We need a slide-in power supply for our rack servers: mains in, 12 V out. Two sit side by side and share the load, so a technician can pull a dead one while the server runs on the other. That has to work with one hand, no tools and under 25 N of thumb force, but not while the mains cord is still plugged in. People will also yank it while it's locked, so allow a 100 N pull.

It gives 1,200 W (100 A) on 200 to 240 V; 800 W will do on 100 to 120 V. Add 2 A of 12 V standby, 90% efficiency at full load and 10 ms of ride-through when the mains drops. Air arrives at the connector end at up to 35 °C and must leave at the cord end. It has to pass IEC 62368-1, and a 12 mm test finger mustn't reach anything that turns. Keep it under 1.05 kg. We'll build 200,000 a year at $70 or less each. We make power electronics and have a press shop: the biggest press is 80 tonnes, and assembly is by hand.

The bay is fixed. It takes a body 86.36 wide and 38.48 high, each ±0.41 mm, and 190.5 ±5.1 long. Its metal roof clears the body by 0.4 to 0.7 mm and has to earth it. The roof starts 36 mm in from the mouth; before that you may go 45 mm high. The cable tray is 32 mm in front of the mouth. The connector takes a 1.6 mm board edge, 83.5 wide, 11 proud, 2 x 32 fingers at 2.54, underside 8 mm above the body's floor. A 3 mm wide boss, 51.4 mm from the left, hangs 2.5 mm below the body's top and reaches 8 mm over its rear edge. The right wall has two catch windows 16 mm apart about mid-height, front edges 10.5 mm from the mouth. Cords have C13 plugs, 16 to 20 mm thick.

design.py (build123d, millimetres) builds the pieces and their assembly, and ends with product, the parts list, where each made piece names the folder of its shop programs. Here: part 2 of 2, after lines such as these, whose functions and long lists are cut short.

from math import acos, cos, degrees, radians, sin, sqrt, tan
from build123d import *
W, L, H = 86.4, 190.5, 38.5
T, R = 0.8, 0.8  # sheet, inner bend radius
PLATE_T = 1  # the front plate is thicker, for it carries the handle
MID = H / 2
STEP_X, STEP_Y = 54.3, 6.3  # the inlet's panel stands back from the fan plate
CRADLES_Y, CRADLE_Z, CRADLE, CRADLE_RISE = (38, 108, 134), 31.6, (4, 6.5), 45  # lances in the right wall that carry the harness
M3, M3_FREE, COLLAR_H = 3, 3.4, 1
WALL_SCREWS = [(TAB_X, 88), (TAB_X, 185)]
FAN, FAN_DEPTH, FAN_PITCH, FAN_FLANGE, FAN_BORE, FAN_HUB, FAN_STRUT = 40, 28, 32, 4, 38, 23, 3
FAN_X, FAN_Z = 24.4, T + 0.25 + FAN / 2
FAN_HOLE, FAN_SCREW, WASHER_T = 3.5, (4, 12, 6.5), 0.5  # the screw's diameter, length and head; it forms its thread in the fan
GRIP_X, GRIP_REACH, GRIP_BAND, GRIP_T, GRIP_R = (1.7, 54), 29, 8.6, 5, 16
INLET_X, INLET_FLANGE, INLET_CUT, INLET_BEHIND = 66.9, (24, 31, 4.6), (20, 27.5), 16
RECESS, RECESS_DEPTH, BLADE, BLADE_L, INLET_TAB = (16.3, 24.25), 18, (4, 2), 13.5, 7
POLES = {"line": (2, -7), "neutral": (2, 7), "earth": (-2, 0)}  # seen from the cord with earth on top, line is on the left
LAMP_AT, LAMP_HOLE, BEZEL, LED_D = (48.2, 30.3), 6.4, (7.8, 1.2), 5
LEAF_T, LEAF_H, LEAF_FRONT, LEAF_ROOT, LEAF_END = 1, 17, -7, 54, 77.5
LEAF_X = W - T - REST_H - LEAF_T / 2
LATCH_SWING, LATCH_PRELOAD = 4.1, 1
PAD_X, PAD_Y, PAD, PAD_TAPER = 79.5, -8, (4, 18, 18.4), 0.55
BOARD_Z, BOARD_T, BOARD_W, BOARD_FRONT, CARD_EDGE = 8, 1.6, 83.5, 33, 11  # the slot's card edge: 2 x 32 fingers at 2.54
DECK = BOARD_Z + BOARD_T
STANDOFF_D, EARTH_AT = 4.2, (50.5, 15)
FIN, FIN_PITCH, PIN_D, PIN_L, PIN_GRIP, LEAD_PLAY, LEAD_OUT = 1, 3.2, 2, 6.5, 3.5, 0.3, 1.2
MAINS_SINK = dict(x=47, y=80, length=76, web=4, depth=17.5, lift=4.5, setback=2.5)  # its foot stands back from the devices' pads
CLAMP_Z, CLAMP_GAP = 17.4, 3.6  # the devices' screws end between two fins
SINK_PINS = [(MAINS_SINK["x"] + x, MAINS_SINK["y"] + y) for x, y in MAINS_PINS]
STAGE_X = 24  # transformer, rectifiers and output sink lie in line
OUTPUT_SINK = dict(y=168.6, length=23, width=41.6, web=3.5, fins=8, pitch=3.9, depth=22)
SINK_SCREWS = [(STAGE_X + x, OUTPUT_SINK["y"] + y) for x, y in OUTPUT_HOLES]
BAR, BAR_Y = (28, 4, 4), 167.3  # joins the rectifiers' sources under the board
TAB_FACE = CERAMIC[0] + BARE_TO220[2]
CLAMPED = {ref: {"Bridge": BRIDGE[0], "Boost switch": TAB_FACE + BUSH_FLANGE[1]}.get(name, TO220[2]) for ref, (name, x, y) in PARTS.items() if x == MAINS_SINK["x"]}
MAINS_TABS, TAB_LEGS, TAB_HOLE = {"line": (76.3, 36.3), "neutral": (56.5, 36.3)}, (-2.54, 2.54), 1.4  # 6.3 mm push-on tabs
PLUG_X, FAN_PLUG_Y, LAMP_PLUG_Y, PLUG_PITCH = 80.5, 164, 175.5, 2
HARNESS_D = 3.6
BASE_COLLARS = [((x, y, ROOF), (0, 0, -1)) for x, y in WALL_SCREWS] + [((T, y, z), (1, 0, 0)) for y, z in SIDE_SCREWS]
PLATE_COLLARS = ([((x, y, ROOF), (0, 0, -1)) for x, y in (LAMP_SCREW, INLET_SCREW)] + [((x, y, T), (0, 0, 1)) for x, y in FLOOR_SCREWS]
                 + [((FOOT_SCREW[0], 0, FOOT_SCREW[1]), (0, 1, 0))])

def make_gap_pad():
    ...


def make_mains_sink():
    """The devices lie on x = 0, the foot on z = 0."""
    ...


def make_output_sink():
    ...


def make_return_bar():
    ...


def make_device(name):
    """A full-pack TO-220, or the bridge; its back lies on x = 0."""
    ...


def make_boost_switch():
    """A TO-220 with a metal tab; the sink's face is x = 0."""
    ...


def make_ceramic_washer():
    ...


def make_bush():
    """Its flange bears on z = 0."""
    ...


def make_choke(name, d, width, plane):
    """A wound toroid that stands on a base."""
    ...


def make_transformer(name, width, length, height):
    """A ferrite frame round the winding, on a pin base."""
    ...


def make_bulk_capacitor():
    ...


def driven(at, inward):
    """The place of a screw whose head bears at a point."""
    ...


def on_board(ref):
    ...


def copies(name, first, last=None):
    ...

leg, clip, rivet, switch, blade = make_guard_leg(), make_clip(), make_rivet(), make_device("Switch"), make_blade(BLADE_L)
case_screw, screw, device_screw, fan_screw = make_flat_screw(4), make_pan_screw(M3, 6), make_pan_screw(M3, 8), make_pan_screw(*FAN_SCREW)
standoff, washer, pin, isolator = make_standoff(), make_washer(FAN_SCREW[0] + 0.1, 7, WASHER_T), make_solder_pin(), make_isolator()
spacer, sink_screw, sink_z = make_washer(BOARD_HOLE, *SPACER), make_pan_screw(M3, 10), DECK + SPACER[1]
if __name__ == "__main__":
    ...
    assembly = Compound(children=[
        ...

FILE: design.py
        Location((MAINS_SINK["x"], MAINS_SINK["y"], DECK)) * make_mains_sink(),  # Mains heat sink-1
        Location((STAGE_X, OUTPUT_SINK["y"], sink_z)) * make_output_sink(),  # Output heat sink-1
        Location((STAGE_X, OUTPUT_SINK["y"], DECK)) * make_gap_pad(),  # Gap pad-1
        *[Location((x, y, DECK)) * spacer for x, y in SINK_SCREWS],  # Spacer
        *[Location((x, y, sink_z + OUTPUT_SINK["web"])) * sink_screw for x, y in SINK_SCREWS],  # Sink screw
        Location((STAGE_X, BAR_Y, BOARD_Z - BAR[2] / 2)) * make_return_bar(),  # Return bar-1
        *[Location((x, y, DECK + PIN_GRIP - PIN_L)) * pin for x, y in SINK_PINS],  # Solder pin
        *[on_board(ref) * switch for ref in ("Q2", "Q3")],  # Switch
        on_board("Q1") * make_boost_switch(),  # Boost switch-1
        on_board("Q1") * make_ceramic_washer(),  # Ceramic washer-1
        on_board("Q1") * driven((TAB_FACE, 0, CLAMP_Z), (-1, 0, 0)) * make_bush(),  # Insulating bush-1
        on_board("D2") * make_device("Boost diode"),  # Boost diode-1
        on_board("D1") * make_device("Bridge"),  # Bridge-1
        *[on_board(ref) * driven((t, 0, CLAMP_Z), (-1, 0, 0)) * device_screw for ref, t in CLAMPED.items()],  # Device screw
        on_board("L1") * make_choke("Filter choke", 22, 12, Plane.XZ),  # Filter choke-1
        on_board("L2") * make_choke("Boost choke", 26, 24, Plane.YZ),  # Boost choke-1
        on_board("C1") * make_bulk_capacitor(),  # Bulk capacitor-1
        on_board("T1") * make_transformer("Transformer", 35, 34, 25),  # Transformer-1
        on_board("T2") * make_transformer("Standby transformer", 21, 19, 18),  # Standby transformer-1
    ])

    def made(folder, material, finish, **more):
        return {"folder": folder, "material": material, "finish": finish, **more}

    def bought(name, material, finish, grams, **more):
        return {"bought": name, "material": material, "finish": finish, "grams": grams, **more}

    def thread(male, start, end, pitch=0.5, d=M3):
        return {"male": male, "d": d, "pitch": pitch, "from": [0, 0, start], "to": [0, 0, end]}

    def tapped(collars, t):
        return [{"male": False, "d": M3, "pitch": 0.5, "from": at, "to": Vector(at) + Vector(way) * (t + COLLAR_H)} for at, way in collars]

    def put(names, way, travel=50):
        return {"put": [names] if isinstance(names, str) else names, "from": way, "travel": travel}

    def lead(d, finish, *points):
        """A wire through points; it leaves the first and meets the last along the way to their neighbours."""
        ways = [Vector(b) - Vector(a) for a, b in zip(points[:1] + points[:-1], points[1:] + points[-1:])]
        return {"d": d, "finish": finish, "through": [["case", p, way.normalized()] for p, way in zip(points, ways)]}

    def push_on(pole):
        """The last of a mains lead: its insulated receptacle comes down on the tab."""
        return [(*MAINS_TABS[pole], z) for z in (DECK + 16, DECK)]

    STEEL, FAN_NAME = "galvanised steel DX51D", "fan 40 x 28 12 V 12 W 30 CFM 750 Pa, four wires"
    INLET_NAME, LAMP_NAME = "IEC 60320 C14 inlet 10 A 250 V, snap-in, 1 mm panel", "green LED 5 mm in a snap-in panel holder"
    ABOVE, BELOW, FRONT, REAR, LEFT, RIGHT = [0, 0, 1], [0, 0, -1], [0, -1, 0], [0, 1, 0], [-1, 0, 0], [1, 0, 0]
    DEVICES = [*copies("Switch", 2), "Boost switch-1", "Boost diode-1", "Bridge-1"]
    WOUND = ["Filter choke-1", "Boost choke-1", "Bulk capacitor-1", "Transformer-1", "Standby transformer-1"]
    tab = {pole: (INLET_X + x, STEP_Y + INLET_BEHIND + INLET_TAB, MID + z) for pole, (x, z) in POLES.items()}
    fan_end, lane, cradled = PLATE_T + FAN_DEPTH, W - T - HARNESS_D / 2, CRADLE_Z + 2.1
    sleeve = [(50, 27, 34.5), (60, 27, 34.5), (77, 27.5, 34.5), *[(lane, y, cradled) for y in (CRADLES_Y[0] - 3, CRADLES_Y[0] + 12)], (lane, WALL_SCREWS[0][1], cradled - 3),
              *[(lane, y, cradled) for y in (CRADLES_Y[1] - 3, CRADLES_Y[1] + 9, CRADLES_Y[2] + 3)], (lane - 1, FAN_PLUG_Y - 8, cradled - 2)]

    def tail(y):
        """From the sleeve's end to a plug."""
        return sleeve[-1], (PLUG_X + 1, y - 2, cradled - 5), (PLUG_X, y, DECK + 10), (PLUG_X, y, DECK)

    product = {
        "name": "1200 W hot-plug server power supply",
        "yearly": 200000,
        "part_of": "rack server",
        "pieces": {
            "Base": made("base", STEEL, "zinc steel", threads=tapped(BASE_COLLARS, T)),
            "Front plate": made("front_plate", STEEL, "zinc steel", threads=tapped(PLATE_COLLARS, PLATE_T)),
            "Cover": made("cover", STEEL, "zinc steel"),
            "Latch leaf": made("latch_leaf", "stainless steel 304", "stainless steel"),  # half-hard temper, 760 MPa
            "Thumb pad": made("thumb_pad", "PC-ABS V0", "#7d2c3a plastic"),
            "Handle": made("handle", "PA6-GF30 V0", "black plastic"),
            "Earthing clip": made("earthing_clip", "phosphor bronze", "phosphor bronze", flexible=True),  # spring temper; it presses only on the bay's roof
            "Guard leg": made("guard_leg", "mild steel S235", "chrome"),
            "Outer ring": made("outer_ring", "mild steel S235", "chrome"),
            "Inner ring": made("inner_ring", "mild steel S235", "chrome"),
            "Fan isolator": made("fan_isolator", "PC V0", "black plastic"),
            "Liner": made("liner", "PC V0", "black plastic"),
            "Top liner": made("top_liner", "PC V0", "black plastic"),
            "Air baffle": made("air_baffle", "PC V0", "black plastic"),

            "Rating label": made("rating_label", "PET", "#68f0b8 plastic"),
            "Test label": made("test_label", "PET", "white plastic"),
            "Hub label": made("hub_label", "PET", "#25684a plastic"),
            "Gap pad": made("gap_pad", "silicone", "grey rubber"),  # ceramic-filled, 3 W/m K
            "Mains heat sink": made("mains_sink", "aluminium 6063-T6", "aluminium"),
            "Output heat sink": made("output_sink", "aluminium 6063-T6", "aluminium"),
            "Return bar": made("return_bar", "copper", "tin"),
            "Main board": made("main_board", "FR4", "green plastic"),
            "Control card": made("control_card", "FR4", "green plastic"),
            "Fan frame": bought(FAN_NAME, "PBT-GF30 V0", "black plastic", 28),
            "Fan rotor": bought(FAN_NAME, "PBT-GF30 V0", "black plastic", 17),
            "Inlet": bought(INLET_NAME, "PA6-GF30 V0", "#1f5cc4 plastic", 8),
            "Inlet blade": bought(INLET_NAME, "brass C260", "nickel", 1),
            "Earth blade": bought(INLET_NAME, "brass C260", "nickel", 1.2),
            "Lamp holder": bought(LAMP_NAME, "PA6", "black plastic", 0.1),
            "Lamp": bought(LAMP_NAME, "epoxy", "#1f6a45 plastic", 0.3),
            "Earth lug": bought("crimp ring terminal M3, toothed, 1.5-2.5 mm2", "copper", "tin", 0.6),
            "Header": bought("pin header 1x17, 2.54 mm pitch, angled", "PBT-GF30 V0", "black plastic", 1),
            "Switch": bought("MOSFET 600 V 60 milliohm, TO-220 full pack, wide creepage, loss 6 W", "epoxy", "black plastic", 2),  # all five devices lie on thermal paste
            "Boost switch": bought("MOSFET 600 V 40 milliohm, TO-220, leads formed to 4.25 pitch, loss 12 W", "copper, epoxy", "black plastic", 2),  # its loss at 90 V of mains
            "Ceramic washer": bought("alumina insulating washer for TO-220, 12 x 18 x 0.6", "alumina", "white ceramic", 0.5),  # thermal paste on both faces
            "Insulating bush": bought("insulating bush for TO-220, M3", "PPS-GF40", "black plastic", 0.05),
            "Boost diode": bought("silicon carbide diode 650 V 8 A, TO-220 full pack, loss 5 W", "epoxy", "black plastic", 2),
            "Bridge": bought("bridge rectifier 800 V 15 A, GBU, loss 11 W", "epoxy", "black plastic", 4),
            "Filter choke": bought("common-mode choke 2 x 5 mH 10 A, nanocrystalline", "iron, copper", "copper", 22),
            "Boost choke": bought("boost choke 270 uH 10 A rms, 18 A peak, two high-flux toroids, taped", "iron powder, copper", "copper", 60),
            "Bulk capacitor": bought("electrolytic capacitor 560 uF 450 V, 25 x 60", "aluminium", "#3a2a24 plastic", 48),  # 13 ms of hold-up at full load
            "Transformer": bought("resonant transformer 16 : 1 : 1, 1200 W, taped ferrite core, reinforced insulation", "ferrite, copper", "#d8b62c plastic", 110),  # 12 uH leakage, 55 uH main inductance, 12 W of loss
            "Standby transformer": bought("flyback transformer 12 V 30 W with a 15 V bias winding, taped core, reinforced insulation", "ferrite, copper", "#d8b62c plastic", 18),
            "Solder pin": bought("knurled solder pin 2 x 6.5, tinned", "brass C260", "tin", 0.2),
            "Standoff": bought("self-clinching standoff M3 x 8 for thin sheet, from 0.63 mm", "steel", "zinc steel", 0.5, threads=[thread(False, BOARD_Z, 0)]),
            "Case screw": bought("countersunk screw M3 x 4, undercut head, cross recess", "steel", "zinc steel", 0.25, threads=[thread(True, -T, -4)]),
            "Handle screw": bought("thread-forming countersunk screw 3 x 8 for plastics, undercut head, cross recess", "steel", "zinc steel", 0.4, threads=[thread(True, -T, -8, -1.1)]),
            "Fan screw": bought("thread-forming pan head fan screw 4 x 12, cross recess", "steel", "nickel", 1.3, threads=[thread(True, 0, -FAN_SCREW[1], -1.4, FAN_SCREW[0])]),
            "Screw": {"bought": "ISO7045 M3x6"},  # all machine screws carry a locking patch
            "Device screw": {"bought": "ISO7045 M3x8"},
            "Sink screw": {"bought": "ISO7045 M3x10"},
            "Spacer": bought("spacer washer 3.2 x 6 x 0.8, tinned", "brass C260", "tin", 0.1),
            "Guard washer": bought("nylon washer 4.1 x 7 x 0.5", "PA6", "black plastic", 0.02),
            "Rivet": {"bought": "RIVET 2.5x1.8"},
        },
        "bodies": {"case": ["Base-1"], "rotor": ["Fan rotor-1"]},
        "joins": [
            *[[name, "Base-1", "press"] for name in copies("Standoff", 8)],  # clinched: the floor flows into a groove under a hexagon head
            ["Thumb pad-1", "Latch leaf-1", "overmould"],
            *[[name, "Cover-1", "snap"] for name in copies("Earthing clip", 2)],
            *[[name, ring, "weld"] for name in copies("Guard leg", 2) for ring in ("Outer ring-1", "Inner ring-1")],  # cross-wire resistance welds; each ring is also butt-welded shut
            ["Inlet-1", "Front plate-1", "snap"], ["Lamp holder-1", "Front plate-1", "snap"],
            *[[name, "Fan frame-1", "glue"] for name in (*copies("Fan isolator", 2), "Hub label-1")], ["Liner-1", "Base-1", "glue"],
            *[[name, "Cover-1", "glue"] for name in ("Top liner-1", "Rating label-1", "Test label-1")],
            ["Air baffle-1", "Top liner-1", "glue"], ["Gap pad-1", "Output heat sink-1", "glue"],
            *[[name, "Mains heat sink-1", "press"] for name in copies("Solder pin", 2)],
            *[[name, "Main board-1", "solder"] for name in (*copies("Solder pin", 2), *DEVICES, *WOUND, "Header-1", "Return bar-1")],
            ["Header-1", "Control card-1", "solder"],
            *[[name, "Main board-1", "glue"] for name in WOUND],  # silicone, against shock
        ],
        "joints": [{"name": "fan", "type": "hinge", "on": "case", "moves": "rotor", "at": [FAN_X, PLATE_T, FAN_Z], "axis": REAR}],
        "limbs": [{"name": "latch", "of": "Latch leaf-1", "box": [[PAD_X - 5, -30, 0], [W + 5, LEAF_ROOT, H]], "at": [LEAF_X, LEAF_ROOT, MID],
                   "axis": BELOW, "range": [0, LATCH_SWING], "with": ["Thumb pad-1"]}],
        "stops": [{"joint": "latch", "at": 0, "between": ["latch", "Base-1"]}, {"joint": "latch", "at": LATCH_SWING, "between": ["latch", "Front plate-1"]}],
        "cables": [  # the mains leads are soldered and sleeved at the inlet on the bench, and end in push-on receptacles; the others end in plug housings
            lead(2.4, "brown plastic", tab["line"], (70, 32, 13.5), (72.5, 32.5, 24), (74.5, 34, 30), *push_on("line")),
            lead(2.4, "blue plastic", tab["neutral"], (68, 32.5, 27), (60, 35.5, 31), *push_on("neutral")),
            lead(2.4, "#9cc030 plastic", tab["earth"], (63, 31.5, 20), (55, 30.5, 18), (EARTH_AT[0], 28, BOARD_Z + 2), (EARTH_AT[0], EARTH_AT[1] + 9.7, BOARD_Z + 2)),
            lead(HARNESS_D, "black plastic", *sleeve),  # reinforced sleeve round the six leads of fan and lamp, all along the mains side
            *[lead(1, f"{colour} plastic", (FAN_X + 19, fan_end, 33 - 1.1 * n), (FAN_X + 20, fan_end + 2.5, 33 - 1.1 * n), (47, 28, 34), *sleeve[:-1], *tail(FAN_PLUG_Y + n * PLUG_PITCH))
              for n, colour in enumerate(("black", "red", "yellow", "blue"))],
            *[lead(1, f"{colour} plastic", *[(LAMP_AT[0] + k * 1.27, y, LAMP_AT[1]) for y in (10, 20)], *sleeve[:-1], *tail(LAMP_PLUG_Y + n * PLUG_PITCH))
              for n, (k, colour) in enumerate(((-1, "black"), (1, "green")))],
        ],
        "order": [
            put("Base-1", ABOVE), put(copies("Standoff", 8), BELOW, 12), put(["Latch leaf-1", "Thumb pad-1"], LEFT, 100), put(copies("Rivet", 2), RIGHT, 10), {"put": ["Liner-1"], "path": [[0, 0, 8], [-12, 0, 0], [0, 0, 40]]},
            {"group": "mains sink", "steps": [put("Mains heat sink-1", ABOVE), put(copies("Solder pin", 2), BELOW, 10), put("Ceramic washer-1", RIGHT, 10), put(DEVICES, RIGHT, 10),
                                              put("Insulating bush-1", RIGHT, 10), put(copies("Device screw", 5), RIGHT, 15)]},
            {"group": "output sink", "steps": [put("Output heat sink-1", ABOVE), put("Gap pad-1", BELOW, 10)]},
            {"group": "card", "steps": [put("Control card-1", ABOVE), put("Header-1", RIGHT, 10)]},
            {"group": "board", "steps": [put("Main board-1", ABOVE), put("Return bar-1", BELOW, 10), put(WOUND, ABOVE, 30), put("@mains sink", ABOVE, 30), put("@card", ABOVE, 30)]},
            {"put": ["@board"], "path": [[0, 0, 4.5], [-12, 0, 0], [0, 0, 50]]}, put(copies("Screw", 5), ABOVE),
            put(copies("Spacer", 2), ABOVE), put("@output sink", ABOVE), put(copies("Sink screw", 2), ABOVE),
            {"group": "guard", "steps": [put(["Outer ring-1", "Inner ring-1"], FRONT), put(copies("Guard leg", 2), FRONT, 10)]},
            {"group": "fan", "steps": [put(["Fan frame-1", "Fan rotor-1"], ABOVE), put("Hub label-1", FRONT, 10), put("Fan isolator-1", LEFT, 10), put("Fan isolator-2", RIGHT, 10)]},
            {"group": "front", "steps": [put("Front plate-1", ABOVE), put(["Inlet-1", *copies("Inlet blade", 2), "Earth blade-1"], FRONT), put(["Lamp holder-1", "Lamp-1"], FRONT, 20),
                                         put("@fan", REAR), put(copies("Guard washer", 4), FRONT, 10), put("@guard", FRONT, 20), put(copies("Fan screw", 4), FRONT, 20)]},
            put("@front", ABOVE), put(copies("Case screw", 7, 8), BELOW, 10), put("Earth lug-1", ABOVE), put("Screw-6", ABOVE),
            {"group": "cover", "steps": [put("Cover-1", ABOVE), put(copies("Earthing clip", 2), ABOVE, 10), put("Top liner-1", BELOW), put("Air baffle-1", BELOW)]},
            put("@cover", ABOVE), put(copies("Case screw", 4), ABOVE, 10), put(copies("Case screw", 5, 6), LEFT, 10),
            put("Handle-1", FRONT, 40), put("Screw-7", FRONT, 40), put("Handle screw-1", LEFT, 10), put(["Rating label-1", "Test label-1"], ABOVE, 10),
        ],
        "show": [{"light": True, "seconds": 0.5}, {"move": {"fan": 1800}, "seconds": 3, "steady": True}, {"light": False, "seconds": 0.5},
                 {"move": {"latch": LATCH_SWING}, "seconds": 1}, {"move": {"latch": 0}, "seconds": 1}],
        "spec": {
            "volts": 230, "watts": 1200, "grams": 910,
            "mates": [["Inlet-1", "C14"], ["Front plate-1", "fan 40 seat"]],
            "swap": {"pull": FRONT, "grip": "Handle-1", "release": "latch", "tools": False},
            "air": {"in": REAR, "watts": 118, "rise": 20}, "amps": {"Return bar-1": 78.5},
            "loads": [{"on": "Handle-1", "newtons": 100, "way": FRONT, "at": [sum(GRIP_X) / 2, GRIP_BAND / 2 - GRIP_REACH, MID]}],
        },
    }
